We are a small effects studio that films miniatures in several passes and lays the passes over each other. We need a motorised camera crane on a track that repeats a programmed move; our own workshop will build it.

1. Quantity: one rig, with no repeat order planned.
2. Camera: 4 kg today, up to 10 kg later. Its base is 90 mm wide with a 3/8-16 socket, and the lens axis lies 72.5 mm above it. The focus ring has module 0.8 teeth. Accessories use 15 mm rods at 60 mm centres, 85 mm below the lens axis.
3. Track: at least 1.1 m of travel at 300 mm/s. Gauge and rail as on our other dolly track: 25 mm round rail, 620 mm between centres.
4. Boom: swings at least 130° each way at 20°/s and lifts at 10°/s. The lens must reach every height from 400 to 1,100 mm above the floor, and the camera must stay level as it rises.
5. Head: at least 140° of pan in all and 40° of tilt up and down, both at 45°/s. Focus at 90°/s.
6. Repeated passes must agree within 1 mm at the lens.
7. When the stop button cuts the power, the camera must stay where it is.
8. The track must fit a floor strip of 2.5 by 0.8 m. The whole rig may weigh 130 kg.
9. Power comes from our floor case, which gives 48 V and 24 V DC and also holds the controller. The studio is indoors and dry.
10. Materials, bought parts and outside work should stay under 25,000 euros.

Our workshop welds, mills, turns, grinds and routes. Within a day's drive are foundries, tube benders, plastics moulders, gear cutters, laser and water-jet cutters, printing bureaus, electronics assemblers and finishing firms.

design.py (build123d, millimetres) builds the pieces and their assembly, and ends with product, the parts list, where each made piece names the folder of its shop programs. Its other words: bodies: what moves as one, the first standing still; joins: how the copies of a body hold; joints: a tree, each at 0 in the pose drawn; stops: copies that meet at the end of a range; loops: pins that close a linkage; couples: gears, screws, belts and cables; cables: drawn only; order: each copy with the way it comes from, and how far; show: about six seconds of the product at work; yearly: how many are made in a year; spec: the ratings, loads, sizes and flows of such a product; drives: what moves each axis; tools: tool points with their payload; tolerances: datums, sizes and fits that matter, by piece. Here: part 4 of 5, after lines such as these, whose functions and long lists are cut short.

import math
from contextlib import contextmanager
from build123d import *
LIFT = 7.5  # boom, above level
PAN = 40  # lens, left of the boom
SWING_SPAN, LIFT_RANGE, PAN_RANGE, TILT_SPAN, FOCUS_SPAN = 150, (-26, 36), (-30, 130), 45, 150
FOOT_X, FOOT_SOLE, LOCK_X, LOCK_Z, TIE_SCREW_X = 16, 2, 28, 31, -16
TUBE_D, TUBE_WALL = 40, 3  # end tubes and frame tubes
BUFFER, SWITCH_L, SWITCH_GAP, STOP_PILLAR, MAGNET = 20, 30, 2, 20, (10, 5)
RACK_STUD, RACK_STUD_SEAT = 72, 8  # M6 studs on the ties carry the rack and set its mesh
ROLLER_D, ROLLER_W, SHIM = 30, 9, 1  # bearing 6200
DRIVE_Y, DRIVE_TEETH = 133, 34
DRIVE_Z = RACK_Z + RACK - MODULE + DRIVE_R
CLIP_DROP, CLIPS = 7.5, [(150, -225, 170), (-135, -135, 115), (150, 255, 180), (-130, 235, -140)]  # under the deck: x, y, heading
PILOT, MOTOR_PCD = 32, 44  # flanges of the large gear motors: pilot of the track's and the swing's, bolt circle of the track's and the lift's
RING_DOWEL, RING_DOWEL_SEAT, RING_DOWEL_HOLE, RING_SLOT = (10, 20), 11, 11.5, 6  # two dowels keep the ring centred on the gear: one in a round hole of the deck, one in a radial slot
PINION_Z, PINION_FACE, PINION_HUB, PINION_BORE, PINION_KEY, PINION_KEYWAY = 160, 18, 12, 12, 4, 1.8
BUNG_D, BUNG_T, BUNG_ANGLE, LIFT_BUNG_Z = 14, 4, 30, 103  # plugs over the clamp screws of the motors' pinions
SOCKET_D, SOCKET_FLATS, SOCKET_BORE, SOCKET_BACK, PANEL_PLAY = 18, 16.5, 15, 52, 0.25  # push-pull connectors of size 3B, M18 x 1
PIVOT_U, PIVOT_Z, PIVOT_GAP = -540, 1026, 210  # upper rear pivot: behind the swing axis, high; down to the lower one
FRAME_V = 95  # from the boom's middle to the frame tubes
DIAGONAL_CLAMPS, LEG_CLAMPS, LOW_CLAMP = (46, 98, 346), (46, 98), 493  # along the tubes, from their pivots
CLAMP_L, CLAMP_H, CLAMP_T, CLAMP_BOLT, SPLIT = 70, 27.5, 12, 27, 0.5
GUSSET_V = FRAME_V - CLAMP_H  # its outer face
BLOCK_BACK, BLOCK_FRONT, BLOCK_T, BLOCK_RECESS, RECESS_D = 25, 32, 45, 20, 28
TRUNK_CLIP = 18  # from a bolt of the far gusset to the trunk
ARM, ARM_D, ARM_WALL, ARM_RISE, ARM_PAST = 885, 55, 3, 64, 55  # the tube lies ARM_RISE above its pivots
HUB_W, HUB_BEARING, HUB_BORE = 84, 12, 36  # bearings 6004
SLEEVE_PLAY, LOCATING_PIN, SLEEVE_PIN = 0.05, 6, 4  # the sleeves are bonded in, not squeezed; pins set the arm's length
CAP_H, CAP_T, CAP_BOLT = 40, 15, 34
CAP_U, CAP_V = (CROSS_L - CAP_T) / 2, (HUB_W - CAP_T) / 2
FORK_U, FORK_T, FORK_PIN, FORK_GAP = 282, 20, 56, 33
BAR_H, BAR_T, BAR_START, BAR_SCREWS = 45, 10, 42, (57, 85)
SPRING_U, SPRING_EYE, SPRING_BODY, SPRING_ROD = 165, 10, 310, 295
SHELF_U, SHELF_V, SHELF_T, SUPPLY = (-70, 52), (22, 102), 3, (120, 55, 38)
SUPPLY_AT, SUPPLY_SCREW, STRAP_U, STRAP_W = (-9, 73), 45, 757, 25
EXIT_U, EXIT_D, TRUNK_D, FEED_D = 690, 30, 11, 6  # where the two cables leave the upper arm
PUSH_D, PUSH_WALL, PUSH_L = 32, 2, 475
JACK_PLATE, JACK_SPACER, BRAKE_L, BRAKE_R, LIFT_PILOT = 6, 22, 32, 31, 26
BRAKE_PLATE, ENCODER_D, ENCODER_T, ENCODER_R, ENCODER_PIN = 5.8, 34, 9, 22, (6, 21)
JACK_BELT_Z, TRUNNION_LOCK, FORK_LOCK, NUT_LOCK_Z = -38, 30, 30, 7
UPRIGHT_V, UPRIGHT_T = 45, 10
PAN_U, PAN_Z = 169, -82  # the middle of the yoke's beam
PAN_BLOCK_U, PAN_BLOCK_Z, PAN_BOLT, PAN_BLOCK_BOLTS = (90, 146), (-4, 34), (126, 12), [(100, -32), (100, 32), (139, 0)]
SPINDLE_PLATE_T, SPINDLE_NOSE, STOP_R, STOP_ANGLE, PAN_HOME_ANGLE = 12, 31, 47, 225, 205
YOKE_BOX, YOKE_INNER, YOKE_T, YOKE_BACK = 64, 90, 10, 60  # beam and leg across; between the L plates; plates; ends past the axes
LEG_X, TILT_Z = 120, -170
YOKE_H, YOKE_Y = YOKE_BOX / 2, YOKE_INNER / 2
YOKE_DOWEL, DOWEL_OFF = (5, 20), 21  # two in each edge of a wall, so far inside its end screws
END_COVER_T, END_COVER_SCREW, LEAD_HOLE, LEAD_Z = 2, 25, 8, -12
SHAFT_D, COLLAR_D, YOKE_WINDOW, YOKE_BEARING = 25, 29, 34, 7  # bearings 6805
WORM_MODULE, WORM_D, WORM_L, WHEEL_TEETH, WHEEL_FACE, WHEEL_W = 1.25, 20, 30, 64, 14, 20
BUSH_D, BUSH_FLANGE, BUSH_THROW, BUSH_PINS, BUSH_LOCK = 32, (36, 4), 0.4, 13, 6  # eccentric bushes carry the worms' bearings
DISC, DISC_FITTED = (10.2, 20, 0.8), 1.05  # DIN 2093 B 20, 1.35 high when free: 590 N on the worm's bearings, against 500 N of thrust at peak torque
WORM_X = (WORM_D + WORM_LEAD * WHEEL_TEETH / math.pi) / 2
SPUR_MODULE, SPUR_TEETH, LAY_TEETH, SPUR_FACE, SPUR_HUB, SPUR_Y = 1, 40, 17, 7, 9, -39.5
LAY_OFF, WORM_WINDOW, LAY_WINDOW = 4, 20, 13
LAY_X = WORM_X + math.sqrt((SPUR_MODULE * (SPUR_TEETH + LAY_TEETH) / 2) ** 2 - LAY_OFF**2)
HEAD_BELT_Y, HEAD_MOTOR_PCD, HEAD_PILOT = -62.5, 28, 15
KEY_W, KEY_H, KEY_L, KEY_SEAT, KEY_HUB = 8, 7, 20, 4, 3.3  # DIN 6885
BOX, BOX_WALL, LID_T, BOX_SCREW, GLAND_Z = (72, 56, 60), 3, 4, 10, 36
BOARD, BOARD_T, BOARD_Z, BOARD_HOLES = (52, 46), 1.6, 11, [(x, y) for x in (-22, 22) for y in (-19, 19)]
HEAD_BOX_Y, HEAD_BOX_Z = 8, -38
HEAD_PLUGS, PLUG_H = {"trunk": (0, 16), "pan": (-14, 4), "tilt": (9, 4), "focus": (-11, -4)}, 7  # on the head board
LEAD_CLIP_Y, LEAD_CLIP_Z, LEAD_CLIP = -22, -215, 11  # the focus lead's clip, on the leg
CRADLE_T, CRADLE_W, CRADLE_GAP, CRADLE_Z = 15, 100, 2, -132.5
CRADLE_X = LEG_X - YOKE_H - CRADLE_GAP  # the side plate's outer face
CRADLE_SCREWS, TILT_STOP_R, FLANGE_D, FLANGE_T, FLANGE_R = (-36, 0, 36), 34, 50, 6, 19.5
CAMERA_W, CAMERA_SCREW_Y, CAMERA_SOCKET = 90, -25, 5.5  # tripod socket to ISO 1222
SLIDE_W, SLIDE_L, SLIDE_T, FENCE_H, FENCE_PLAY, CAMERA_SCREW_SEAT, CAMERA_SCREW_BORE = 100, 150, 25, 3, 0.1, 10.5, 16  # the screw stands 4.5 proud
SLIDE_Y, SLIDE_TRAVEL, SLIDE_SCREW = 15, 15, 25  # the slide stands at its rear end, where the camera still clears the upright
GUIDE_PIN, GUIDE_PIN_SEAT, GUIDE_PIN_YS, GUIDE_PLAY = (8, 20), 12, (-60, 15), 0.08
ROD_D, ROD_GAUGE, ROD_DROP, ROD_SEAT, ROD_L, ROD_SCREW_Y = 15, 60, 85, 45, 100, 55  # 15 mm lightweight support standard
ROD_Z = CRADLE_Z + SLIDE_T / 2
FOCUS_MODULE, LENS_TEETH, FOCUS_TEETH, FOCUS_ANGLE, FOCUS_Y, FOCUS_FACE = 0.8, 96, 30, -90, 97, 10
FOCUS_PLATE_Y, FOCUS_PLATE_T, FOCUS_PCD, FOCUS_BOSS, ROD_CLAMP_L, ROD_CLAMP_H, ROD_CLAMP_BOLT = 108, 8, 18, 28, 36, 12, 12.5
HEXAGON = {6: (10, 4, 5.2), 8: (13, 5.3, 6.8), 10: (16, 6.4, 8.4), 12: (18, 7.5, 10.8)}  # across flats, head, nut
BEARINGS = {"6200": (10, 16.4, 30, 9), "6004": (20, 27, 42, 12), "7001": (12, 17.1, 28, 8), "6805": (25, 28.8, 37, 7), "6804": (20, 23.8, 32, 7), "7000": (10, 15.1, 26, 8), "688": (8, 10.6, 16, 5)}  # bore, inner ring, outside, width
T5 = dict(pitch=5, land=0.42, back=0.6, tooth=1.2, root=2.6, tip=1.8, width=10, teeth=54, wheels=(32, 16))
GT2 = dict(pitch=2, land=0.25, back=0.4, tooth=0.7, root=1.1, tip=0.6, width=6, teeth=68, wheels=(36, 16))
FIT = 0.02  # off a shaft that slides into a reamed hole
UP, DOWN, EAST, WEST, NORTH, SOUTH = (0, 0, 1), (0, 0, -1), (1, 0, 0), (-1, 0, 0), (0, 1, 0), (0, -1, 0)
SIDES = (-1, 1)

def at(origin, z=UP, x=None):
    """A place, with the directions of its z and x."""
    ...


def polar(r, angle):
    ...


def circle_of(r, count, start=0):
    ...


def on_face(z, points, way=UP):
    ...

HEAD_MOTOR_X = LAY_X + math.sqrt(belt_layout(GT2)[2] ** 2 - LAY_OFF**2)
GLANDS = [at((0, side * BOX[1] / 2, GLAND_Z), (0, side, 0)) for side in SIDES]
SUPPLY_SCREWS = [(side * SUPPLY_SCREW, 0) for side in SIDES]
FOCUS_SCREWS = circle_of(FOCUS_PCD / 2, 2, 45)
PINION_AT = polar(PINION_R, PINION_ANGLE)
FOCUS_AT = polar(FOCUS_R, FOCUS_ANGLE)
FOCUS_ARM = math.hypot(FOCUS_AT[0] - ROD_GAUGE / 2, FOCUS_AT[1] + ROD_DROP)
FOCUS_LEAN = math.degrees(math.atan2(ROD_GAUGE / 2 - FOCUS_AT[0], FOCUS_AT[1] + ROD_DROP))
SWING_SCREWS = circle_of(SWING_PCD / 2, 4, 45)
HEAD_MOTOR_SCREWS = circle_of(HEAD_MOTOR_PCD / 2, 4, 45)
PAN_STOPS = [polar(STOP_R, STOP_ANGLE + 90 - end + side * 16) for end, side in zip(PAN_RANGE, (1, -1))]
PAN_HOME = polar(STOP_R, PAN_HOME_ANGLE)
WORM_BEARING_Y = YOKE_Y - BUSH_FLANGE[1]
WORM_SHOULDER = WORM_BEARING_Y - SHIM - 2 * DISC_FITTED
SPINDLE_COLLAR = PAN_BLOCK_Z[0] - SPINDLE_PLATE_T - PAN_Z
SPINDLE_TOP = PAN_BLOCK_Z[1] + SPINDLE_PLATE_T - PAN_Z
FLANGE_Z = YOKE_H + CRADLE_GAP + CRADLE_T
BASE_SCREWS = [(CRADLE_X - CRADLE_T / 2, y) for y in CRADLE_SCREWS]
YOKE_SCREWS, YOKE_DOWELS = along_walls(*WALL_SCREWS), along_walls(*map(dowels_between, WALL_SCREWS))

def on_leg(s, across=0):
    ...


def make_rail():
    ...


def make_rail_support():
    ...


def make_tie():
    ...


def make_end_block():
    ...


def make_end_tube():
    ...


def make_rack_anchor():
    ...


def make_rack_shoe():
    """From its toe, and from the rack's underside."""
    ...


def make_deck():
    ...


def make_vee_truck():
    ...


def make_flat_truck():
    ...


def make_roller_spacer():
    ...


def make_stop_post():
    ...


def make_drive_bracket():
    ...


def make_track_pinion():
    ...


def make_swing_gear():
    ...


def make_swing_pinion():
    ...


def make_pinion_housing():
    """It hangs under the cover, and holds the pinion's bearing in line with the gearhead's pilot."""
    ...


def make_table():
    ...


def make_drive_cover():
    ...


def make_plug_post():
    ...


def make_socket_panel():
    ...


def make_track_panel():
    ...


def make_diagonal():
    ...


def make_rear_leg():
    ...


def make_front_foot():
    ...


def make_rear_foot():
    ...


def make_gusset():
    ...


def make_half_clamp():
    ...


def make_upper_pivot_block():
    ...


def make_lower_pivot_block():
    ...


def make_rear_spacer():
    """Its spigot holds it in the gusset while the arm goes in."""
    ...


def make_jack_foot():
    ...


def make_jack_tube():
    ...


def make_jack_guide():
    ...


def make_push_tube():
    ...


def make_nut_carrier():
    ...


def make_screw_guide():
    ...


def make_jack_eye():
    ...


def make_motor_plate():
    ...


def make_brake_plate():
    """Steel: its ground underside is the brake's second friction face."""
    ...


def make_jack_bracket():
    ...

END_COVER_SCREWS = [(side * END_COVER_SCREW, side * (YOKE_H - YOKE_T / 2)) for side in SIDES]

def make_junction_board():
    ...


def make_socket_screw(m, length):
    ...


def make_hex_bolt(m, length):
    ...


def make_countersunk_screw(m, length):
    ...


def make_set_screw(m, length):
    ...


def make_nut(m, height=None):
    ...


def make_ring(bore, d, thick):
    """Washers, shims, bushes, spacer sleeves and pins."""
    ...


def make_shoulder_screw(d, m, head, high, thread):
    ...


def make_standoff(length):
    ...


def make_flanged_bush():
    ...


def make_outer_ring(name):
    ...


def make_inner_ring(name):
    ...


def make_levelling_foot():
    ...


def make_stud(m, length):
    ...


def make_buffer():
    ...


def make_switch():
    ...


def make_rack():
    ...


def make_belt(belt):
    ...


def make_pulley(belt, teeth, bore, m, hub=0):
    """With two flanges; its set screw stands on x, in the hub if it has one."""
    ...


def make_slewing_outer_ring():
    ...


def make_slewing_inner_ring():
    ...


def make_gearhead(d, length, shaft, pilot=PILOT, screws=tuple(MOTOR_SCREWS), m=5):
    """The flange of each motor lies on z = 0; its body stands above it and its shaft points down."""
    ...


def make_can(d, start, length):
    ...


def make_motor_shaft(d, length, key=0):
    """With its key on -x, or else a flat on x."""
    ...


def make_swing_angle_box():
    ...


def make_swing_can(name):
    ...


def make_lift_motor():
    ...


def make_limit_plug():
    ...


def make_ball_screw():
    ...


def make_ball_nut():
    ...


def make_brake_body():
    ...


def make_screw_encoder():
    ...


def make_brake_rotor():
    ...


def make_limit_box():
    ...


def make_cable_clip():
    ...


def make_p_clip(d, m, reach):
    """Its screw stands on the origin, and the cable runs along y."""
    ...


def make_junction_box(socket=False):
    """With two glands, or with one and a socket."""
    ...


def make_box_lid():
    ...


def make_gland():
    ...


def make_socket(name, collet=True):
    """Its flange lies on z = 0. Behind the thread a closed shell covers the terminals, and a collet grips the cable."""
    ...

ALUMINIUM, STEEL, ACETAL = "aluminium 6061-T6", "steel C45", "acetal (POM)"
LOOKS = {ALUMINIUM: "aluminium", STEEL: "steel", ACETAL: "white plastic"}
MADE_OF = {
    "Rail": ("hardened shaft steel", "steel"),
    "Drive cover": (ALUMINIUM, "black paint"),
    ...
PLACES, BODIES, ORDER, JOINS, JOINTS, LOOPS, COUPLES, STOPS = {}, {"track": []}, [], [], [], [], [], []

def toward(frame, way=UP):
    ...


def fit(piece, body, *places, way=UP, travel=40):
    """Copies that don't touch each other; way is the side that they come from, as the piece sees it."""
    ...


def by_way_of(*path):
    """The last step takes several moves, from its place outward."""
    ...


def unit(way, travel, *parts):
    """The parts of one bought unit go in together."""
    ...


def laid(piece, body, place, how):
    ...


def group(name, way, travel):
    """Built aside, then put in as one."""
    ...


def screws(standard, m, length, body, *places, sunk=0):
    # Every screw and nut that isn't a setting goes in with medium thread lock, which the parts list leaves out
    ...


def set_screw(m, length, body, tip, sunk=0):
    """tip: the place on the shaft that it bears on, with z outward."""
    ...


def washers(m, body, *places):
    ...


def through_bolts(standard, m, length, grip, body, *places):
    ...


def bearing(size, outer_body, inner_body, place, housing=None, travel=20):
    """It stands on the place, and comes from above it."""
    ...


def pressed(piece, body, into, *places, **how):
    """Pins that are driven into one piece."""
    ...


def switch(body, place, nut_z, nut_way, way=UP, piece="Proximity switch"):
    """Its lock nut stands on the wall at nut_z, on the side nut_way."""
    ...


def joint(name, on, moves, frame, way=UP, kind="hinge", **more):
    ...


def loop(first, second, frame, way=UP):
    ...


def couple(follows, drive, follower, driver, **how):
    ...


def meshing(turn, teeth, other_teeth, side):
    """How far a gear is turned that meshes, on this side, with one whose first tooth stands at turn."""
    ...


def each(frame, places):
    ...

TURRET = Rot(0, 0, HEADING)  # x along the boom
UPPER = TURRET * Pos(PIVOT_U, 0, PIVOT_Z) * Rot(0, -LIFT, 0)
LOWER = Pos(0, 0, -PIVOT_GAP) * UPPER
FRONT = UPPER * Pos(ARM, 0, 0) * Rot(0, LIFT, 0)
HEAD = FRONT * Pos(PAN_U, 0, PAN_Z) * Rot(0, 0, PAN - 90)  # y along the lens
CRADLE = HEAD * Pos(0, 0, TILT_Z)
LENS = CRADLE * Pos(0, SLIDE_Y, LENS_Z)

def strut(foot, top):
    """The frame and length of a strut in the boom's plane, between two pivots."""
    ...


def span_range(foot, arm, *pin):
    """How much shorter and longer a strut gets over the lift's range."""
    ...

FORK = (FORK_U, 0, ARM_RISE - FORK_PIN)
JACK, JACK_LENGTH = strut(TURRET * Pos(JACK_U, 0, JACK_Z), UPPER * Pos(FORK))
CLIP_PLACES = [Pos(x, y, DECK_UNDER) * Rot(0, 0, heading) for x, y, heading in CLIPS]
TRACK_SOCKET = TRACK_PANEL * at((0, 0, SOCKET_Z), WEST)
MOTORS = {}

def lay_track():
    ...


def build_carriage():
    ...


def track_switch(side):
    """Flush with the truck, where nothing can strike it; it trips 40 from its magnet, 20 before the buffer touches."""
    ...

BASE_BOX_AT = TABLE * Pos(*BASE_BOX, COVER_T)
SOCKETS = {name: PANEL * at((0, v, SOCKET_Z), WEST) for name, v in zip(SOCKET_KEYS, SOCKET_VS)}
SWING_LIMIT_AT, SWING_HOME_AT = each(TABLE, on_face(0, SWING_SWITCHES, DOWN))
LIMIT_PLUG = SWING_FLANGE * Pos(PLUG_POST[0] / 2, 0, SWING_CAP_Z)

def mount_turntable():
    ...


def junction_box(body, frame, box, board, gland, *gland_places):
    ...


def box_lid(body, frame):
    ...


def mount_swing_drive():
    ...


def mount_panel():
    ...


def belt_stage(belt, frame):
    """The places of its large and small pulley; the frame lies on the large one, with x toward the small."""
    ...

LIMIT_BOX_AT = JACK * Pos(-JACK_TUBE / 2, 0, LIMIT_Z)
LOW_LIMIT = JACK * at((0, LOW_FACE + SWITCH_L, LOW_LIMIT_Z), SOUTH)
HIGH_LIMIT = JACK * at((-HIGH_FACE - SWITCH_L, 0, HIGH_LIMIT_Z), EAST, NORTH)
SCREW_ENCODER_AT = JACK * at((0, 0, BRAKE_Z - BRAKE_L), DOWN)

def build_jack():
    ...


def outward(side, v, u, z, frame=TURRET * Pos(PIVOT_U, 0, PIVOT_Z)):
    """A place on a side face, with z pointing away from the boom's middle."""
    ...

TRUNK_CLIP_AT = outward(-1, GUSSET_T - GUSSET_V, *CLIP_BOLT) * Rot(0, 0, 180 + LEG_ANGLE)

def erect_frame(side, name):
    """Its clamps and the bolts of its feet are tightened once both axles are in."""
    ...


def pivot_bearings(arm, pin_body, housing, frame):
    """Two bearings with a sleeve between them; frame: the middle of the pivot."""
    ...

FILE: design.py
def axle_screws(body, half, frame):
    faces = [outward(side, half, 0, 0, frame) for side in SIDES]
    fit("Axle washer", body, *faces, travel=25)
    screws("ISO4762", 8, 20, body, *[place * Pos(0, 0, 2) for place in faces])


def hang_arm(which, frame, half):
    """The axle of a rear pivot."""
    level = frame * Rot(0, LIFT, 0)
    fit(f"{which} axle", "turret", level * at((0, 0, 0), SOUTH), travel=2 * (GUSSET_V + BLOCK_T))
    axle_screws("turret", half, level)


SPRING_FOOT = on_leg(LOW_CLAMP, -CLAMP_BOLT)


def hang_lower_arm():
    with group("lower arm", list(UP), 900):
        for name, u, along in (("rear", 0, 1), ("front", ARM, -1)):
            with group(f"{name} link end", toward(LOWER), 70):
                end = fit("Link end", "lower arm", LOWER * at((u, along * HUB_W / 2, 0), (0, -along, 0), (along, 0, 0)))
                pivot_bearings("lower arm", "upright" if u else "turret", end, LOWER * Pos(u, 0, 0))
        fit("Link bar", "lower arm", *[outward(side, HUB_W / 2 - BAR_T, 0, 0, LOWER) for side in SIDES], travel=20)
        screws("ISO10642", 8, 25, "lower arm", *[outward(side, HUB_W / 2, u, 0, LOWER) for side in SIDES for x in BAR_SCREWS for u in (x, ARM - x)])
        fit("Spring bar", "turret", outward(1, 0, *SPRING_FOOT))
        for side, name in zip(SIDES, ("near", "far")):
            pin = (SPRING_U, side * (HUB_W + SPRING_EYE) / 2, 0)
            foot_, length = strut(outward(side, abs(pin[1]), *SPRING_FOOT), LOWER * Pos(pin))
            top = foot_ * Pos(0, 0, length)
            unit(toward(TURRET, (0, side, 0)), 20, ("Gas spring body", f"{name} spring", foot_), ("Gas spring rod", f"{name} spring rod", top))
            fit("Spring screw", "lower arm", outward(side, HUB_W / 2, SPRING_U, 0, LOWER), travel=25)
            joint(f"{name} spring pivot", "turret", f"{name} spring", foot_, SOUTH, range=[-1, 4.5])
            joint(f"{name} spring stroke", f"{name} spring", f"{name} spring rod", top, UP, "slide", range=span_range(foot_, LOWER, *pin))
            loop(f"{name} spring rod", "lower arm", top, NORTH)
    hang_arm("Lower", LOWER, GUSSET_V + BLOCK_T)
    fit("Spring spacer", "turret", *[outward(side, HUB_W / 2 + SPRING_EYE, *SPRING_FOOT) for side in SIDES], way=WEST)
    screws("ISO4762", 6, 90, "turret", *[outward(side, FRAME_V + CLAMP_H, *SPRING_FOOT) for side in SIDES])


SHELF = UPPER * Pos(ARM, 0, ARM_RISE + CAP_H)
SUPPLY_PLACE = SHELF * Pos(*SUPPLY_AT, SHELF_T)

def hang_upper_arm():
    cap = lambda u: UPPER * at((u - CAP_T / 2, 0, ARM_RISE), EAST)
    cap_us = [u + side * CAP_U for u in (0, ARM) for side in SIDES] + [FORK_U]
    with group("upper arm", list(UP), 150):
        fit("Upper arm", "upper arm", UPPER * at((-ARM_PAST, 0, ARM_RISE), EAST))
        for name, u in (("rear", 0), ("front", ARM)):
            pivot = UPPER * Pos(u, 0, 0)
            with group(f"{name} pivot", toward(UPPER, DOWN), 40):
                sleeve = fit("Pivot sleeve", "upper arm", pivot * at((0, HUB_W / 2, 0), SOUTH))
                pivot_bearings("upper arm", "upright" if u else "turret", sleeve, pivot)
                block = fit("Cross block", "upper arm", pivot)
                JOINS.append([sleeve, block, "glue"])  # with retaining compound
                pressed("Sleeve pin", "upper arm", block, pivot * Pos(0, 0, ARM_D / 2 - SLEEVE_PIN))
                fit("Pivot cap", "upper arm", *[pivot * at((0, side * CAP_V - CAP_T / 2, 0), NORTH) for side in SIDES], way=NORTH)
                screws("ISO4017", 8, 60, "upper arm", *each(pivot, on_face(-CAP_H, [(a * CAP_BOLT, b * CAP_V) for a in SIDES for b in SIDES], DOWN)))
        with group("fork", toward(UPPER, DOWN), 40):
            fork = fit("Jack fork", "upper arm", UPPER * at((FORK_U - FORK_T / 2, 0, ARM_RISE), EAST))
            pressed("Saddle pin", "upper arm", fork, UPPER * at((FORK_U, 0, ARM_RISE - ARM_D / 2 + ARM_WALL), DOWN), way=DOWN)
        fit("Arm cap", "upper arm", *[cap(u) for u in cap_us], way=NORTH)
        with group("camera supply", toward(UPPER), 20):
            fit("Supply shelf", "upper arm", SHELF)
            fit("Camera supply", "upper arm", SUPPLY_PLACE)
            screws("ISO4762", 4, 10, "upper arm", *each(SUPPLY_PLACE, on_face(-SHELF_T, SUPPLY_SCREWS, DOWN)))
        on_shelf = lambda u, side: SHELF_T if side > 0 and u > ARM / 2 else 0
        screws("ISO4017", 8, 60, "upper arm", *[UPPER * Pos(u, side * CAP_BOLT, ARM_RISE + CAP_H + on_shelf(u, side)) for u in cap_us for side in SIDES])
    hang_arm("Upper", UPPER, GUSSET_V + BLOCK_T - BLOCK_RECESS)
    JOINS.append([fit("Fork pin", "upper arm", UPPER * Pos(FORK) * at((0, 40, 0), SOUTH), travel=HUB_W + 5), "Jack fork-1", "press"])  # a light drive fit, m6 in H7: its set screw holds it
    set_screw(5, 8, "upper arm", UPPER * Pos(FORK) * at((0, FORK_LOCK, -6), DOWN))
    JOINS.append([fit("Arm grommet", "upper arm", UPPER * at((-ARM_PAST, 0, ARM_RISE), EAST), way=DOWN, travel=20), "Upper arm-1", "press"])
    JOINS.append([fit("Exit grommet", "upper arm", UPPER * at((EXIT_U, 0, ARM_RISE), NORTH), travel=20), "Upper arm-1", "press"])
    JOINS.append([fit("Arm plug", "upper arm", UPPER * at((ARM + ARM_PAST, 0, ARM_RISE), WEST), way=DOWN, travel=20), "Upper arm-1", "press"])
    JOINS.append([laid("Cable strap", "upper arm", UPPER * at((STRAP_U, 0, ARM_RISE), EAST), "wound"), "Upper arm-1", "tie"])
    span = [angle - LIFT for angle in LIFT_RANGE]
    joint("lift", "turret", "upper arm", UPPER, SOUTH, range=span)
    joint("link", "turret", "lower arm", LOWER, SOUTH, range=span)
    joint("level", "upper arm", "upright", FRONT, NORTH, range=span)
    loop("lower arm", "upright", LOWER * Pos(ARM, 0, 0), NORTH)


def join_arms():
    pivots = [FRONT, FRONT * Pos(0, 0, -PIVOT_GAP)]
    plates = [FRONT * Pos(0, 0, z) for z in (PAN_BLOCK_Z[0] - SPINDLE_PLATE_T, PAN_BLOCK_Z[1])]
    fit("Front axle", "upright", *[pivot * at((0, 0, 0), SOUTH) for pivot in pivots], travel=120)
    fit("Front spacer", "upright", *[outward(side, HUB_W / 2, 0, 0, pivot) for pivot in pivots for side in SIDES], travel=20)
    for side in SIDES:
        fit("Upright", "upright", FRONT * at((0, side * (UPRIGHT_V + UPRIGHT_T / 2) + UPRIGHT_T / 2, 0), SOUTH), way=(0, 0, -side), travel=20)
    for pivot in pivots:
        axle_screws("upright", UPRIGHT_V + UPRIGHT_T, pivot)
    with group("pan block", toward(FRONT, EAST), 130):
        fit("Pan block", "upright", FRONT)
        fit("Spindle plate", "upright", plates[0], way=DOWN)
        fit("Spindle sleeve", "upright", FRONT * Pos(PAN_U, 0, PAN_BLOCK_Z[0]))
        fit("Spindle plate", "upright", plates[1])
        through_bolts("ISO4762", 6, 70, SPINDLE_TOP - SPINDLE_COLLAR, "upright", *each(plates[1], on_face(SPINDLE_PLATE_T, PAN_BLOCK_BOLTS)))
        fit("Stop pillar", "upright", plates[0] * Pos(PAN_U, 0) * at((*polar(STOP_R, STOP_ANGLE), 0), DOWN), travel=15)
    screws("ISO4017", 12, 30, "upright", *washers(12, "upright", *[outward(side, UPRIGHT_V + UPRIGHT_T, *PAN_BOLT, FRONT) for side in SIDES]))
    return plates


# The two worm drives are alike: z along the wheel's shaft, y along the worm, x toward the motor.
WORM_DRIVES = {"pan": (HEAD, -LAY_OFF), "tilt": (HEAD * at((LEG_X, 0, TILT_Z), WEST, UP), LAY_OFF)}
HEAD_BOX = HEAD * at((LEG_X + YOKE_H, HEAD_BOX_Y, HEAD_BOX_Z), EAST)
TRUNK_SOCKET = HEAD_BOX * GLANDS[1]
LEAD_CLIP_AT = HEAD * at((LEG_X + YOKE_H, LEAD_CLIP_Y, LEAD_CLIP_Z), EAST)
PAN_SWITCH_Z = SPINDLE_COLLAR - STOP_PILLAR - SWITCH_GAP - SWITCH_L
PAN_SWITCH = HEAD * Pos(*PAN_HOME, PAN_SWITCH_Z)
TILT_SWITCH = WORM_DRIVES["tilt"][0] * Pos(-STOP_R, 0, YOKE_H - SWITCH_L)


def shaft_bearings(plate, side):
    """Those of the worms and lay shafts, in the rear or the front L plate. Both bushes of a worm are turned alike, until its play is gone."""
    for axis, (frame, off) in WORM_DRIVES.items():
        edge = -off / LAY_OFF  # the side on which the plate's edge lies
        bush = frame * at((WORM_X, side * YOKE_Y, edge * BUSH_THROW), (0, side, 0), (0, 0, edge))
        with group(f"{axis} {'front' if side > 0 else 'rear'} bush", toward(bush, DOWN), 20):
            bearing("7000", "yoke", f"{axis} worm", frame * at((WORM_X, side * (WORM_BEARING_Y + BEARINGS["7000"][3]), 0), (0, -side, 0)), fit("Worm bush", "yoke", bush))
        set_screw(4, 12, "yoke", bush * at((BUSH_D / 2 - FIT, 0, BUSH_LOCK), EAST), sunk=4)
        bearing("688", "yoke", f"{axis} lay shaft", frame * at((LAY_X, side * (YOKE_Y + BEARINGS["688"][3]), off), (0, -side, 0)), plate)


def pulley_places(axis):
    frame, off = WORM_DRIVES[axis]
    belt = frame * at((LAY_X, HEAD_BELT_Y, off), SOUTH) * Rot(0, 0, math.degrees(math.atan2(-off, HEAD_MOTOR_X - LAY_X)))
    return belt, *belt_stage(GT2, belt)


def gear_train(axis):
    frame, off = WORM_DRIVES[axis]
    worm, motor = frame * at((WORM_X, 0, 0), NORTH, WEST), frame * at((HEAD_MOTOR_X, -YOKE_Y, 0), NORTH)
    lay = frame * at((LAY_X, 0, off), NORTH) * Rot(0, 0, meshing(180, SPUR_TEETH, LAY_TEETH, math.degrees(math.atan2(-off, LAY_X - WORM_X))))
    shaft = pulley_places(axis)[2] * at((0, 0, HEAD_BELT_Y + YOKE_Y), DOWN)
    MOTORS[axis] = unit(toward(HEAD, NORTH), 40, ("Head motor", "yoke", motor), ("Head motor shaft", f"{axis} rotor", shaft))
    screws("ISO4762", 3, 16, "yoke", *washers(3, "yoke", *each(motor, on_face(-YOKE_T, HEAD_MOTOR_SCREWS, DOWN))))
    with group(f"{axis} worm", toward(HEAD, NORTH), 20):
        name = fit("Worm", f"{axis} worm", worm)
        spur = fit("Spur gear", f"{axis} worm", worm * Pos(0, 0, SPUR_Y), way=DOWN)
        set_screw(4, 6, f"{axis} worm", worm * at((6 - FIT / 2, 0, SPUR_Y + SPUR_FACE + SPUR_HUB / 2), EAST))
    for way in (DOWN, UP):  # rim to rim
        fit("Disc spring", f"{axis} worm", worm * at((0, 0, WORM_SHOULDER + DISC_FITTED), way), way=way, travel=15)
    fit("Worm shim", f"{axis} worm", worm * Pos(0, 0, WORM_BEARING_Y - SHIM), travel=15)  # picked from 0.5 to 1.5, to set the springs' preload
    pinion = fit("Lay shaft", f"{axis} lay shaft", lay)
    for body, place in (("worm", worm), ("lay shaft", lay), ("rotor", motor)):
        joint(f"{axis} {body}", "yoke", f"{axis} {body}", place)
    couple(f"{axis} worm", axis, name, f"Worm wheel-{len(PLACES['Worm'])}", ratio=WHEEL_TEETH)
    couple(f"{axis} lay shaft", f"{axis} worm", pinion, spur, ratio=-SPUR_TEETH / LAY_TEETH)


def wheel_stack(axis, body, near_wall, far_wall, on_near_wall):
    """What goes onto a pan or tilt shaft, from its collar outward."""
    frame, down = WORM_DRIVES[axis][0], toward(WORM_DRIVES[axis][0], DOWN)
    with group(f"{axis} near wall", down, 80):
        bearing("6805", "yoke", body, frame * Pos(0, 0, YOKE_H - YOKE_BEARING), fit(near_wall, "yoke", frame * Pos(0, 0, YOKE_H)))
        on_near_wall()
    fit("Wheel spacer", body, frame * Pos(0, 0, WHEEL_W / 2), way=DOWN, travel=60)
    fit("Key", body, frame * at((KEY_SEAT - SHAFT_D / 2, 0, 0), WEST, UP), travel=10)
    fit("Worm wheel", body, frame, way=DOWN, travel=50)
    fit("Wheel spacer", body, frame * at((0, 0, -WHEEL_W / 2), DOWN), travel=30)
    with group(f"{axis} far wall", down, 20):
        bearing("6805", "yoke", body, frame * at((0, 0, YOKE_BEARING - YOKE_H), DOWN), fit(far_wall, "yoke", frame * at((0, 0, -YOKE_H), DOWN)))
    shaft_screw(body, frame * at((0, 0, -YOKE_H), DOWN))


def shaft_screw(body, face):
    fit("Shaft washer", body, face, travel=10)
    screws("ISO4017", 10, 16, body, face * Pos(0, 0, 2.5))


def pan_fittings():
    fit("Stop pillar", "yoke", *each(HEAD, on_face(YOKE_H, PAN_STOPS)), travel=15)
    switch("yoke", PAN_SWITCH, YOKE_H - PAN_SWITCH_Z, UP)


def tilt_fittings():
    screws("ISO4762", 6, 8, "yoke", WORM_DRIVES["tilt"][0] * Pos(TILT_STOP_R, 0, YOKE_H))
    switch("yoke", TILT_SWITCH, SWITCH_L - YOKE_T, DOWN)


def close_yoke(side):
    """Dowels, then screws, through the rear or the front L plate."""
    walls = [wall for wall in ("Yoke top-1", "Yoke bottom-1", "Yoke outer wall-1", "Yoke inner wall-1") for _ in SIDES]
    dowels = fit("Yoke dowel", "yoke", *[outward(side, YOKE_Y + YOKE_T - YOKE_DOWEL[1], x, z, HEAD) for x, z in YOKE_DOWELS], travel=25)
    JOINS.extend([dowel, wall, "press"] for dowel, wall in zip(dowels, walls))
    screws("ISO4762", 4, 20, "yoke", *[outward(side, YOKE_Y + YOKE_T, x, z, HEAD) for x, z in YOKE_SCREWS])


def end_cover(axis):
    place = WORM_DRIVES[axis][0] * at((-YOKE_BACK, 0, 0), WEST)
    cover = fit("End cover", "yoke", place, travel=15)
    screws("ISO4762", 3, 8, "yoke", *each(place, on_face(END_COVER_T, END_COVER_SCREWS)))
    pressed("Lead grommet", "yoke", cover, place * Pos(0, -LEAD_Z), travel=10)


def build_head(spindle_plates):
    tilt, side_plate = WORM_DRIVES["tilt"][0], CRADLE * at((CRADLE_X - CRADLE_T, 0, 0), EAST)
    with group("head", list(DOWN), 80):
        shaft_bearings(fit("Rear yoke plate", "yoke", HEAD * at((0, -YOKE_Y, 0), SOUTH)), -1)
        for axis in WORM_DRIVES:
            gear_train(axis)
        with group("pan cartridge", toward(HEAD, WEST), 230):
            fit("Pan spindle", "upright", HEAD)
            wheel_stack("pan", "upright", "Yoke top", "Yoke bottom", pan_fittings)
        with group("tilt cartridge", list(DOWN), 270):
            fit("Tilt shaft", "cradle", tilt)
            fit("Cradle side", "cradle", side_plate, travel=100)
            screws("ISO4762", 5, 20, "cradle", *each(tilt, on_face(FLANGE_Z + FLANGE_T, circle_of(FLANGE_R, 4, 45))))
            screws("ISO4017", 8, 10, "cradle", side_plate * Pos(0, -STOP_R, CRADLE_T - HEXAGON[8][1]))  # its head is the home switch's flag
            wheel_stack("tilt", "cradle", "Yoke inner wall", "Yoke outer wall", tilt_fittings)
        close_yoke(-1)
        with group("front yoke plate", toward(HEAD, NORTH), 20):
            shaft_bearings(fit("Front yoke plate", "yoke", HEAD * at((0, YOKE_Y, 0), SOUTH)), 1)
        close_yoke(1)
        for axis in WORM_DRIVES:
            end_cover(axis)
            belt, large, small = pulley_places(axis)
            pulleys = []
            for piece, body, place, flat in (("Head pulley", f"{axis} rotor", small, 2), ("Lay pulley", f"{axis} lay shaft", large, 4 - FIT / 2)):
                pulleys.append(fit(piece, body, place, travel=25))
                set_screw(3, 4, body, place * at((flat, 0, 8), EAST))
            couple(f"{axis} rotor", f"{axis} lay shaft", *pulleys, belt=laid("Head belt", "yoke", belt, "wound"))  # endless: it is slipped on with the motor shifted in
        junction_box("yoke", HEAD_BOX, "Head box", "Head board", "Brass gland", GLANDS[0])
        unit(toward(TRUNK_SOCKET), 25, ("Trunk socket", "yoke", TRUNK_SOCKET), ("Trunk plug", "yoke", TRUNK_SOCKET))
        fit("Socket nut", "yoke", TRUNK_SOCKET * at((0, 0, -BOX_WALL), DOWN))
        by_way_of([20 * c for c in toward(TRUNK_SOCKET, DOWN)], [40 * c for c in toward(HEAD_BOX)])
        box_lid("yoke", HEAD_BOX)
        fit("Lead clip", "yoke", LEAD_CLIP_AT, travel=10)
        screws("ISO4762", 4, 10, "yoke", LEAD_CLIP_AT * Pos(0, 0, 1.6))
    shaft_screw("upright", HEAD * Pos(0, 0, SPINDLE_TOP))
    for plate in spindle_plates:
        set_screw(6, 16, "upright", plate * at((PAN_U + (SHAFT_D - FIT) / 2, 0, SPINDLE_PLATE_T / 2), EAST))
    joint("pan", "upright", "yoke", HEAD, range=[angle - PAN for angle in PAN_RANGE])
    joint("tilt", "yoke", "cradle", tilt, DOWN, range=[-TILT_SPAN, TILT_SPAN])


CAMERA_PLACE = CRADLE * Pos(0, SLIDE_Y, CRADLE_Z + SLIDE_T)
FOCUS_BRACKET = LENS * at((ROD_GAUGE / 2, FOCUS_PLATE_Y + FOCUS_PLATE_T, -ROD_DROP), SOUTH) * Rot(0, 0, FOCUS_LEAN)
FOCUS_FLANGE = FOCUS_BRACKET * at((0, FOCUS_ARM, 0), DOWN) * Rot(0, 0, 90)


def mount_camera():
    base, slide = CRADLE * Pos(0, 0, CRADLE_Z), CRADLE * Pos(0, SLIDE_Y, ROD_Z)
    ring = LENS * at((0, FOCUS_Y + FOCUS_FACE, 0), SOUTH)
    pinion = ring * Pos(*FOCUS_AT) * Rot(0, 0, meshing(0, LENS_TEETH, FOCUS_TEETH, FOCUS_ANGLE))
    cap, ahead = FOCUS_BRACKET * Rot(0, 0, 180), [350 * c for c in toward(HEAD, NORTH)]
    fit("Cradle base", "cradle", base, way=DOWN)
    screws("ISO4762", 6, 30, "cradle", *each(base, on_face(-CRADLE_T, BASE_SCREWS, DOWN)))
    with group("camera slide", list(UP), 20):
        pressed("Guide pin", "cradle", fit("Camera slide", "cradle", slide), *each(slide, on_face(GUIDE_PIN_SEAT - SLIDE_T / 2, [(0, y) for y in GUIDE_PIN_YS], DOWN)), travel=20)
        fit("Lens rod", "cradle", *[slide * at((side * ROD_GAUGE / 2, SLIDE_L / 2 - ROD_SEAT, 0), NORTH) for side in SIDES], travel=ROD_SEAT + 5)
        for side in SIDES:
            set_screw(5, 12, "cradle", slide * at((side * (ROD_GAUGE + ROD_D - 2 * FIT) / 2, ROD_SCREW_Y, 0), (side, 0, 0)))
        with group("focus drive", toward(FOCUS_BRACKET, NORTH), 30):
            fit("Focus bracket", "cradle", FOCUS_BRACKET)
            shaft = pinion * at((0, 0, FOCUS_Y + FOCUS_FACE - FOCUS_PLATE_Y - FOCUS_PLATE_T), DOWN)
            MOTORS["focus"] = unit(toward(HEAD, NORTH), 40, ("Focus motor", "cradle", FOCUS_FLANGE), ("Focus motor shaft", "focus pinion", shaft))
            screws("ISO10642", 3, 12, "cradle", *each(FOCUS_BRACKET * Pos(0, FOCUS_ARM), on_face(FOCUS_PLATE_T, FOCUS_SCREWS)))
            fit("Focus pinion", "focus pinion", pinion, travel=25)
            set_screw(3, 6, "focus pinion", pinion * at((2.5, 0, FOCUS_FACE + 3.5), EAST))
        fit("Focus cap", "cradle", cap, way=NORTH, travel=15)
        screws("ISO4762", 4, 20, "cradle", *[cap * at((side * ROD_CLAMP_BOLT, ROD_CLAMP_H, FOCUS_PLATE_T / 2), NORTH) for side in SIDES])
    by_way_of([0, 0, 20], ahead)
    screws("ISO4762", 6, 30, "cradle", *washers(6, "cradle", *each(base, on_face(-CRADLE_T, [(side * SLIDE_SCREW, SLIDE_Y) for side in SIDES], DOWN))))
    unit(list(UP), 60, *[(f"Camera {part}", "cradle", CAMERA_PLACE) for part in ("body", "back", "screen", "grip")], ("Lens", "cradle", LENS * at((0, 0, 0), NORTH)), ("Focus ring", "focus ring", ring))
    by_way_of([0, 0, 60], ahead)
    fit("Camera screw", "cradle", slide * at((0, CAMERA_SCREW_Y, CAMERA_SCREW_SEAT - SLIDE_T / 2), DOWN), travel=50)  # through the base
    joint("focus", "cradle", "focus ring", ring * Pos(0, 0, FOCUS_FACE / 2), range=[-FOCUS_SPAN, FOCUS_SPAN])
    joint("focus pinion", "cradle", "focus pinion", pinion * Pos(0, 0, FOCUS_FACE / 2))
    couple("focus pinion", "focus", "Focus pinion-1", "Focus ring-1", ratio=-LENS_TEETH / FOCUS_TEETH)


BUNDLE_TIES = [TURRET * at(place, way, SOUTH) for place, way in (((-486, 30, 432), (-0.45, 0, 1)), ((-634, 6, 970), (-0.1, 0, 1)))]


def tie_bundle():
    for place in BUNDLE_TIES:
        laid("Bundle tie", "turret", place, "tied")


lay_track()
build_carriage()
mount_turntable()
mount_panel()
build_jack()
mount_swing_drive()
erect_frame(-1, "near")
erect_frame(1, "far")
hang_lower_arm()
hang_upper_arm()
build_head(join_arms())
mount_camera()
tie_bundle()


# ======== Cables

WORLD = Pos()


def cable(d, *runs):
    """Each run is a body, a frame and points in it; the cable runs smoothly through them all."""
    stations = [(body, (frame * Pos(xyz)).position) for body, frame, *points in runs for xyz in points]
    legs = [after - before for (_, before), (_, after) in zip(stations, stations[1:])]
    ways = [legs[0], *[a / a.length**1.5 + b / b.length**1.5 for a, b in zip(legs, legs[1:])], legs[-1]]
    return {"d": d, "finish": "black rubber", "through": [[body, [round(c, 1) for c in place], [round(c, 3) for c in way.normalized()]] for (body, place), way in zip(stations, ways)]}


def from_socket(name, x=0, y=0):
    """Out of its collet."""
    body, place = ("carriage", TRACK_SOCKET) if name == "Track" else ("turret", SOCKETS[name])
    return body, place, (x, y, -SOCKET_BACK), (x, y, -SOCKET_BACK - 8)


def through(body, place, x, z, way):
    """Straight through a clip or tie, along x, y or z."""
    return body, place, *[tuple(Vector(x, 0, z) + Vector(way) * 8 * side) for side in SIDES]


def into_box(body, box, side, x, z):
    """Through the gland on this side."""
    return body, box * GLANDS[side > 0], (x, -side * z, 24), (x, -side * z, 12), (x, -side * z, -10)


def head_plug(name):
    """Down into its header on the head board."""
    return "yoke", HEAD_BOX * Pos(*HEAD_PLUGS[name], BOARD_Z + BOARD_T + PLUG_H), (0, 0, 3), (0, 0, 0)


def reverse(run):
    body, frame, *points = run
    return body, frame, *reversed(points)


def clipped(number):
    return through("carriage", CLIP_PLACES[number], 0, -CLIP_DROP, EAST)


def track_limit(side, *last):
    return cable(3.5, ("carriage", track_switch(side), (0, 0, 0), (0, 0, -12)), ("carriage", WORLD, (235, side * 262, 104)), clipped(1 + side), clipped(2 + side), ("carriage", WORLD, *last), reverse(from_socket("Track", -1.9 * side, 2.9)))


def out_of_yoke(axis):
    """A home switch's lead, through its end cover."""
    return "yoke", WORM_DRIVES[axis][0], (2 - YOKE_BACK, 0, LEAD_Z), (-YOKE_BACK - 8, 0, LEAD_Z)


CABLES = [
    # The carriage has a socket of its own: no cable is twisted in the swing's axis
    cable(7, from_socket("Track", 0, -2.4), ("carriage", WORLD, (-215, DRIVE_Y, DRIVE_Z), (-201, DRIVE_Y, DRIVE_Z))),
    track_limit(-1, (-180, 20, 126), (-205, 108, 119)),
    track_limit(1, (-190, 185, 124), (-218, 147, 118)),
    # Swing and lift motors, the brake and the screw's encoder; the last two lie in bows, which give as the jack rocks
    cable(7, from_socket("Swing"), ("turret", TURRET, (-281, -55, 220), (-271, -76, 232), (-271, PINION_AT[1], 260), (-271, PINION_AT[1], 282))),
    cable(7, from_socket("Lift", 0, -2.4), ("turret", TURRET, (-282, -24, 226), (-271, -45, 243), (-270, -56, 278)), ("jack", JACK, (-56, -60, 40), (-60, -62, 80), (-66, -46, 113), (-70, -27.7, 117))),
    cable(3.5, from_socket("Lift", 1.9, 2.9), ("jack", JACK, (-72, -10, -72), (-62, 7, -67), (-53, 20, -64), (-39, 24, -63), (-31, 22, -64))),
    cable(3.5, from_socket("Lift", -1.9, 2.9), ("jack", JACK, (-68, -20, -75), (-53, -29, -82), (-42, -31, -88), (-33, -29, -91), (-19, -20, -91)), ("jack", SCREW_ENCODER_AT, (*polar(ENCODER_D / 2, 135), ENCODER_T / 2))),
    # Base junction box and its switches
    cable(7, from_socket("Signal"), ("turret", TURRET, (-282, 24, 212), (-276, 50, 202), (-270, 88, 200), (-240, 120, 200), (-150, 146, 200), (-80, 168, 208), (-36, 156, 228)), into_box("turret", BASE_BOX_AT, 1, 0, -3)),
    cable(3.5, ("turret", SWING_LIMIT_AT, (0, 0, 0), (0, 0, -12)), ("turret", TURRET, (-112, 92, 234), (-80, 132, 246), (-44, 140, 244)), into_box("turret", BASE_BOX_AT, 1, -3.5, 3)),
    cable(3.5, ("turret", SWING_HOME_AT, (0, 0, 0), (0, 0, -16)), ("turret", TURRET, (-70, 118, 240), (-48, 142, 252), (-27, 143, 248)), into_box("turret", BASE_BOX_AT, 1, 3.5, 3)),
    cable(3.5, ("jack", LOW_LIMIT, (0, 0, 0), (0, 0, -8)), ("jack", JACK, (0, 62, 76), (0, 34, 120), (-4, 25, 170), (-14, 25, 250), (-38, 16, 295)), ("jack", LIMIT_BOX_AT, (-23, 8, -46), (-23, 8, -35))),
    cable(3.5, ("jack", HIGH_LIMIT, (0, 0, 0), (0, 0, -18)), ("jack", LIMIT_BOX_AT, (-62, 0, 32), (-54, 0, 20), (-46, 0, 20))),
    cable(4, ("jack", LIMIT_BOX_AT, (-23, 0, -35), (-23, 0, -50), (-14, -30, -82)), ("turret", TURRET, (-200, -48, 580), (-128, -42, 545), (-78, -32, 450), (-40, -22, 398)), ("turret", LIMIT_PLUG, (25, 50, 26), (28, 40, 26), (28, 32.5, 26))),
    cable(4, ("turret", LIMIT_PLUG, (60, 32.5, 22), (60, 42, 22), (56, 62, 2)), ("turret", TURRET, (-5, -32, 300), (-26, -28, 255)), into_box("turret", BASE_BOX_AT, -1, 0, 3.5)),
    # Up the back of the frame and through the upper arm: the head's trunk, and the camera's feed
    cable(
        TRUNK_D,
        from_socket("Head"),
        ("turret", TURRET, (-279, 50, 229), (-268, 58, 254), (-279, 62, 282), (-310, 60, 295), (-360, 54, 299), (-424, 42, 326)),
        through("turret", BUNDLE_TIES[0], 0, 0, UP),
        ("turret", TURRET, (-516, 44, 570)),
        through("turret", TRUNK_CLIP_AT, TRUNK_CLIP, TRUNK_D / 2 + 1.5, SOUTH),
        ("turret", TURRET, (-606, 28, 850)),
        through("turret", BUNDLE_TIES[1], 0, 0, UP),
        ("upper arm", UPPER, (-96, 8, 40), (-60, 7, 60), (-20, 6, 57), (320, 4, 52), (EXIT_U - 55, 0, 54), (EXIT_U - 17, 11, 58), (EXIT_U + 3, 29, 59), (EXIT_U + 30, 40, 61), (STRAP_U, 33.5, ARM_RISE), (STRAP_U + STRAP_W, 33.5, ARM_RISE), (ARM - 66, 49, 58), (ARM - 10, 72, 36)),
        ("upright", FRONT, (45, 84, -30), (85, 100, -120), (135, 112, -125)),
        ("yoke", HEAD, (25, 126, 15), (100, 128, 14), (165, 106, 8)),
        ("yoke", TRUNK_SOCKET, (56, 0, 16), (36, 0, 16)),
    ),
    cable(
        FEED_D,
        reverse(into_box("turret", BASE_BOX_AT, -1, 0, -3.3)),
        ("turret", TURRET, (-16, -22, 226), (4, -60, 214), (8, -108, 212), (-25, -144, 212), (-110, -152, 208), (-244, -152, 212), (-360, -140, 248), (-434, -78, 305), (-464, 4, 384)),
        through("turret", BUNDLE_TIES[0], (TRUNK_D + FEED_D) / 2, 0, UP),
        ("turret", TURRET, (-540, 12, 575), (-582, 2, 720), (-612, -2, 850)),
        through("turret", BUNDLE_TIES[1], (TRUNK_D + FEED_D) / 2, 0, UP),
        ("upper arm", UPPER, (-92, -6, 42), (-58, -7, 62), (-20, -6, 58), (320, -8, 54), (EXIT_U - 50, -2, 68), (EXIT_U - 12, 14, 70), (EXIT_U + 1, 31, 71), (EXIT_U + 2, 42, 90), (EXIT_U - 16, 22, 103), (EXIT_U - 46, -2, 99), (EXIT_U - 62, -26, 86), (EXIT_U - 44, -36, 68), (EXIT_U, -32, 76), (EXIT_U + 38, -12, 94), (STRAP_U, 0, 95), (STRAP_U + STRAP_W, 0, 95), (STRAP_U + 44, 16, 104), (STRAP_U + 28, 42, 124)),
        ("upper arm", SUPPLY_PLACE, (-88, -10, 27), (-70, -8, 27), (-60, -8, 27)),
    ),
    # Power and video leads of the camera, in loops that hang beside the upright
    cable(5, ("upper arm", SUPPLY_PLACE, (-60, 14, 22), (-72, 14, 22), (-104, 10, -10)), ("upper arm", TURRET, (192, 72, 1120), (202, 68, 1013)), ("upright", TURRET, (225, 66, 902), (261, 66, 822), (313, 68, 803), (368, 66, 836)), ("cradle", CAMERA_PLACE, (-85, -30, 86), (-58, -30, 90), (-45, -30, 90))),
    cable(5, ("upper arm", SUPPLY_PLACE, (-60, 14, 9), (-68, 14, 9), (-82, 16, -14)), ("upper arm", TURRET, (262, 86, 1137)), ("upright", TURRET, (296, 74, 1010), (312, 72, 890), (345, 72, 828), (392, 72, 850)), ("cradle", CAMERA_PLACE, (-78, 0, 96), (-56, 0, 96), (-45, 0, 96))),
    # Head: the trunk's cores from its socket to the board, then the three motors and two home switches
    cable(3, ("yoke", TRUNK_SOCKET, (0, 0, -19), (0, 0, -22)), ("yoke", HEAD_BOX, (0, 2, 29), (0, 8, 24.5)), head_plug("trunk")),
    cable(5, ("yoke", HEAD, (HEAD_MOTOR_X, 43, 0), (HEAD_MOTOR_X, 60, 0), (136, 82, -16), (168, 80, -72), (186, 52, -116), (189, 22, -118)), into_box("yoke", HEAD_BOX, -1, 3.9, 1.8), ("yoke", HEAD_BOX, (-5, -4, 36)), head_plug("pan")),
    cable(5, ("yoke", HEAD, (LEG_X, 43, TILT_Z + HEAD_MOTOR_X), (LEG_X, 58, TILT_Z + HEAD_MOTOR_X), (132, 76, -66), (160, 64, -112), (178, 36, -126), (184, 15, -112)), into_box("yoke", HEAD_BOX, -1, 2.8, -3.3), head_plug("tilt")),
    cable(
        5,
        reverse(head_plug("focus")),
        reverse(into_box("yoke", HEAD_BOX, -1, -2.5, -3.6)),
        ("yoke", HEAD, (171, -5, -160)),
        through("yoke", LEAD_CLIP_AT, LEAD_CLIP, 4, SOUTH),
        ("yoke", HEAD, (166, -10, -280), (178, -8, -350), (168, -8, -422), (117, -8, -447), (76, 0, -418)),
        ("cradle", CRADLE, (70, 60, -180), (48, 135, -168), (22, 180, -140)),
        ("cradle", LENS * Pos(FOCUS_AT[0], 170, FOCUS_AT[1]), (3, 0, -28), (0, 0, -12)),
    ),
    cable(3.5, ("yoke", TILT_SWITCH, (0, 0, 0), (0, 0, -3)), out_of_yoke("tilt"), ("yoke", HEAD, (144, -8, -305), (140, -16, -385), (168, -18, -420), (192, -12, -370), (186, -4, -260), (190, 2, -160)), into_box("yoke", HEAD_BOX, -1, -4.9, 1.3)),
    cable(3.5, ("yoke", PAN_SWITCH, (0, 0, 0), (0, 0, -5), (-3, 6, -17)), out_of_yoke("pan"), ("yoke", HEAD, (-82, 20, -10), (-76, 52, -4), (-45, 62, 4), (70, 60, 18), (135, 61, 14), (168, 64, -20), (192, 62, -80), (202, 40, -130), (196, 15, -128)), into_box("yoke", HEAD_BOX, -1, 0, 5.1)),
]


def made(piece):
    material, finish = MADE_OF.get(piece, (ALUMINIUM, LOOKS[ALUMINIUM]))
    return {"folder": piece.lower().replace(" ", "_"), "material": material, "finish": finish}


def copies(piece, shape):
    return [place * shape for place in PLACES[piece]]


if __name__ == "__main__":
    assembly = Compound(children=[
        *copies("Rail", make_rail()),  # Rail
        *copies("Rail support", make_rail_support()),  # Rail support
        *copies("Socket screw M6x60", make_socket_screw(6, 60)),  # Socket screw M6x60
        *copies("Levelling foot", make_levelling_foot()),  # Levelling foot
        *copies("Foot sole", make_ring(0, 20, FOOT_SOLE)),  # Foot sole
        *copies("Socket screw M6x10", make_socket_screw(6, 10)),  # Socket screw M6x10
        *copies("Tie", make_tie()),  # Tie
        *copies("Socket screw M6x30", make_socket_screw(6, 30)),  # Socket screw M6x30
        *copies("Rack", make_rack()),  # Rack
        *copies("Rack stud", make_stud(6, RACK_STUD)),  # Rack stud
        *copies("Nut M6", make_nut(6)),  # Nut M6
        *copies("End tube", make_end_tube()),  # End tube
        *copies("Rack anchor", make_rack_anchor()),  # Rack anchor
        *copies("End block", make_end_block()),  # End block
        *copies("Magnet", make_ring(0, *MAGNET)),  # Magnet
        *copies("Hexagon bolt M8x60", make_hex_bolt(8, 60)),  # Hexagon bolt M8x60
        *copies("Nut M8", make_nut(8)),  # Nut M8
        *copies("Buffer", make_buffer()),  # Buffer
        *copies("Hexagon bolt M8x100", make_hex_bolt(8, 100)),  # Hexagon bolt M8x100
        *copies("Rack shoe", make_rack_shoe()),  # Rack shoe
        *copies("Socket screw M5x20", make_socket_screw(5, 20)),  # Socket screw M5x20
        *copies("Deck", make_deck()),  # Deck
        *copies("Vee truck", make_vee_truck()),  # Vee truck
        *copies("Roller shim", make_ring(10, 16, SHIM)),  # Roller shim
        *copies("Outer ring 6200", make_outer_ring("6200")),  # Outer ring 6200
        *copies("Inner ring 6200", make_inner_ring("6200")),  # Inner ring 6200
        *copies("Roller screw", make_shoulder_screw(10, 8, 16, 7, 13)),  # Roller screw
        *copies("Flat truck", make_flat_truck()),  # Flat truck
        *copies("Roller spacer", make_roller_spacer()),  # Roller spacer
        *copies("Socket screw M10x65", make_socket_screw(10, 65)),  # Socket screw M10x65
        *copies("Magnetic switch", make_switch()),  # Magnetic switch
        *copies("Switch nut", make_nut(8, 4)),  # Switch nut
        *copies("Cable clip", make_cable_clip()),  # Cable clip
        *copies("Stop post", make_stop_post()),  # Stop post
        *copies("Countersunk screw M8x30", make_countersunk_screw(8, 30)),  # Countersunk screw M8x30
        *copies("Drive bracket", make_drive_bracket()),  # Drive bracket
        *copies("Track gearhead", make_gearhead(56, 60, PINION_BORE)),  # Track gearhead
        *copies("Track motor", make_can(58, 60, 105)),  # Track motor
        *copies("Track brake", make_can(44, 165, 30)),  # Track brake
        *copies("Track encoder", make_can(44, 195, 22)),  # Track encoder
        *copies("Track motor shaft", make_motor_shaft(PINION_BORE, 41, PINION_KEY)),  # Track motor shaft
        *copies("Countersunk screw M5x20", make_countersunk_screw(5, 20)),  # Countersunk screw M5x20
        *copies("Track pinion", make_track_pinion()),  # Track pinion

        *copies("Set screw M5x5", make_set_screw(5, 5)),  # Set screw M5x5
        *copies("Countersunk screw M6x30", make_countersunk_screw(6, 30)),  # Countersunk screw M6x30
        *copies("Track panel", make_track_panel()),  # Track panel
        *copies("Track socket", make_socket("Track")),  # Track socket
        *copies("Socket nut", make_ring(SOCKET_D, 22, 4)),  # Socket nut
        *copies("Socket screw M5x10", make_socket_screw(5, 10)),  # Socket screw M5x10
        *copies("Swing gear", make_swing_gear()),  # Swing gear
        *copies("Socket screw M8x25", make_socket_screw(8, 25)),  # Socket screw M8x25
        *copies("Stop pillar", make_standoff(STOP_PILLAR)),  # Stop pillar
        *copies("Socket screw M8x12", make_socket_screw(8, 12)),  # Socket screw M8x12
        *copies("Ring dowel", make_ring(0, *RING_DOWEL)),  # Ring dowel
        *copies("Slewing outer ring", make_slewing_outer_ring()),  # Slewing outer ring
        *copies("Slewing inner ring", make_slewing_inner_ring()),  # Slewing inner ring
        *copies("Table", make_table()),  # Table
        *copies("Proximity switch", make_switch()),  # Proximity switch
        *copies("Set screw M8x35", make_set_screw(8, 35)),  # Set screw M8x35
        *copies("Socket panel", make_socket_panel()),  # Socket panel
        *copies("Swing socket", make_socket("Swing")),  # Swing socket
        *copies("Lift socket", make_socket("Lift")),  # Lift socket
        *copies("Signal socket", make_socket("Signal")),  # Signal socket
        *copies("Head socket", make_socket("Head")),  # Head socket
        *copies("Socket screw M5x12", make_socket_screw(5, 12)),  # Socket screw M5x12
        *copies("Jack foot", make_jack_foot()),  # Jack foot
        *copies("Trunnion pin", make_ring(0, 12, 30)),  # Trunnion pin
        *copies("Set screw M5x12", make_set_screw(5, 12)),  # Set screw M5x12
        *copies("Outer ring 7001", make_outer_ring("7001")),  # Outer ring 7001
        *copies("Inner ring 7001", make_inner_ring("7001")),  # Inner ring 7001
        *copies("Ball screw", make_ball_screw()),  # Ball screw
        *copies("Ball nut", make_ball_nut()),  # Ball nut
        *copies("Nut carrier", make_nut_carrier()),  # Nut carrier
        *copies("Set screw M5x6", make_set_screw(5, 6)),  # Set screw M5x6
        *copies("Screw guide", make_screw_guide()),  # Screw guide
        *copies("Stop washer", make_ring(6.4, 18, 1.6)),  # Stop washer
        *copies("Socket screw M6x12", make_socket_screw(6, 12)),  # Socket screw M6x12
        *copies("Push tube", make_push_tube()),  # Push tube
        *copies("Carrier pin", make_ring(2.4, 4, 6)),  # Carrier pin
        *copies("Screw shim", make_ring(12, 18, SHIM)),  # Screw shim
        *copies("Screw nut", make_nut(12, 6)),  # Screw nut
        *copies("Jack tube", make_jack_tube()),  # Jack tube
        *copies("Jack guide", make_jack_guide()),  # Jack guide
        *copies("Socket screw M3x10", make_socket_screw(3, 10)),  # Socket screw M3x10
        *copies("Jack eye", make_jack_eye()),  # Jack eye
        *copies("Eye bush", make_ring(12.05, 16, 20)),  # Eye bush
        *copies("Eye pin", make_ring(3.6, 6, PUSH_D)),  # Eye pin
        *copies("Limit box", make_limit_box()),  # Limit box
        *copies("Socket screw M3x20", make_socket_screw(3, 20)),  # Socket screw M3x20
        *copies("Motor plate", make_motor_plate()),  # Motor plate
        *copies("Lift gearhead", make_gearhead(60, 70, 8, LIFT_PILOT)),  # Lift gearhead
        *copies("Lift motor", make_lift_motor()),  # Lift motor
        *copies("Lift encoder", make_can(56, 120, 30)),  # Lift encoder
        *copies("Lift bung", make_ring(0, BUNG_D, BUNG_T)),  # Lift bung
        *copies("Lift motor shaft", make_motor_shaft(8, 25)),  # Lift motor shaft
        *copies("Socket screw M5x16", make_socket_screw(5, 16)),  # Socket screw M5x16
        *copies("Screw pulley", make_pulley(T5, T5["wheels"][0], 10, 5)),  # Screw pulley
        *copies("Set screw M5x16", make_set_screw(5, 16)),  # Set screw M5x16
        *copies("Lift pulley", make_pulley(T5, T5["wheels"][1], 8, 4)),  # Lift pulley
        *copies("Set screw M4x6", make_set_screw(4, 6)),  # Set screw M4x6
        *copies("Lift belt", make_belt(T5)),  # Lift belt
        *copies("Plate spacer", make_ring(6.4, 12, JACK_SPACER)),  # Plate spacer
        *copies("Brake plate", make_brake_plate()),  # Brake plate
        *copies("Socket screw M6x50", make_socket_screw(6, 50)),  # Socket screw M6x50
        *copies("Brake body", make_brake_body()),  # Brake body
        *copies("Brake rotor", make_brake_rotor()),  # Brake rotor
        *copies("Socket screw M4x40", make_socket_screw(4, 40)),  # Socket screw M4x40
        *copies("Screw encoder", make_screw_encoder()),  # Screw encoder
        *copies("Encoder hub", make_ring(ENCODER_PIN[0] + 2 * FIT, 12, 6)),  # Encoder hub
        *copies("Socket screw M3x8", make_socket_screw(3, 8)),  # Socket screw M3x8
        *copies("Jack bracket", make_jack_bracket()),  # Jack bracket
        *copies("Trunnion bush", make_flanged_bush()),  # Trunnion bush
        *copies("Motor prop", make_standoff(80)),  # Motor prop
        *copies("Drive cover", make_drive_cover()),  # Drive cover
        *copies("Swing gearhead", make_gearhead(56, 68, PINION_BORE, PILOT, SWING_SCREWS, 4)),  # Swing gearhead
        *copies("Swing angle box", make_swing_angle_box()),  # Swing angle box
        *copies("Swing first stage", make_swing_can("first stage")),  # Swing first stage
        *copies("Swing adapter", make_swing_can("adapter")),  # Swing adapter
        *copies("Swing motor", make_swing_can("motor")),  # Swing motor
        *copies("Swing end shield", make_swing_can("end shield")),  # Swing end shield
        *copies("Swing encoder", make_swing_can("encoder")),  # Swing encoder
        *copies("Swing bung", make_ring(0, BUNG_D, BUNG_T)),  # Swing bung
        *copies("Swing motor shaft", make_motor_shaft(PINION_BORE, 41, PINION_KEY)),  # Swing motor shaft
        *copies("Pinion housing", make_pinion_housing()),  # Pinion housing
        *copies("Outer ring 6804", make_outer_ring("6804")),  # Outer ring 6804
        *copies("Inner ring 6804", make_inner_ring("6804")),  # Inner ring 6804
        *copies("Socket screw M4x25", make_socket_screw(4, 25)),  # Socket screw M4x25
        *copies("Swing pinion", make_swing_pinion()),  # Swing pinion
        *copies("Set screw M4x4", make_set_screw(4, 4)),  # Set screw M4x4
        *copies("Plug post", make_plug_post()),  # Plug post
        *copies("Socket screw M6x80", make_socket_screw(6, 80)),  # Socket screw M6x80
        *copies("Limit plug", make_limit_plug()),  # Limit plug
        *copies("Socket screw M4x20", make_socket_screw(4, 20)),  # Socket screw M4x20
        *copies("Junction box", make_junction_box()),  # Junction box
        *copies("Socket screw M4x10", make_socket_screw(4, 10)),  # Socket screw M4x10
        *copies("Junction board", make_junction_board()),  # Junction board
        *copies("Gland", make_gland()),  # Gland
        *copies("Box lid", make_box_lid()),  # Box lid
        *copies("Socket screw M6x20", make_socket_screw(6, 20)),  # Socket screw M6x20
        *copies("Gusset", make_gusset()),  # Gusset
        *copies("Half clamp", make_half_clamp()),  # Half clamp
        *copies("Front foot", make_front_foot()),  # Front foot
        *copies("Diagonal", make_diagonal()),  # Diagonal
        *copies("Foot pin", make_ring(5, 8, TUBE_D)),  # Foot pin
        *copies("Upper pivot block", make_upper_pivot_block()),  # Upper pivot block
        *copies("Rear foot", make_rear_foot()),  # Rear foot
        *copies("Rear leg", make_rear_leg()),  # Rear leg
        *copies("Lower pivot block", make_lower_pivot_block()),  # Lower pivot block
        *copies("Rear spacer", make_rear_spacer()),  # Rear spacer
        *copies("Socket screw M6x70", make_socket_screw(6, 70)),  # Socket screw M6x70
        *copies("Socket screw M6x65", make_socket_screw(6, 65)),  # Socket screw M6x65
        *copies("Nut M10", make_nut(10)),  # Nut M10
        *copies("Socket screw M10x45", make_socket_screw(10, 45)),  # Socket screw M10x45
        *copies("Trunk clip", make_p_clip(TRUNK_D, 6, TRUNK_CLIP)),  # Trunk clip
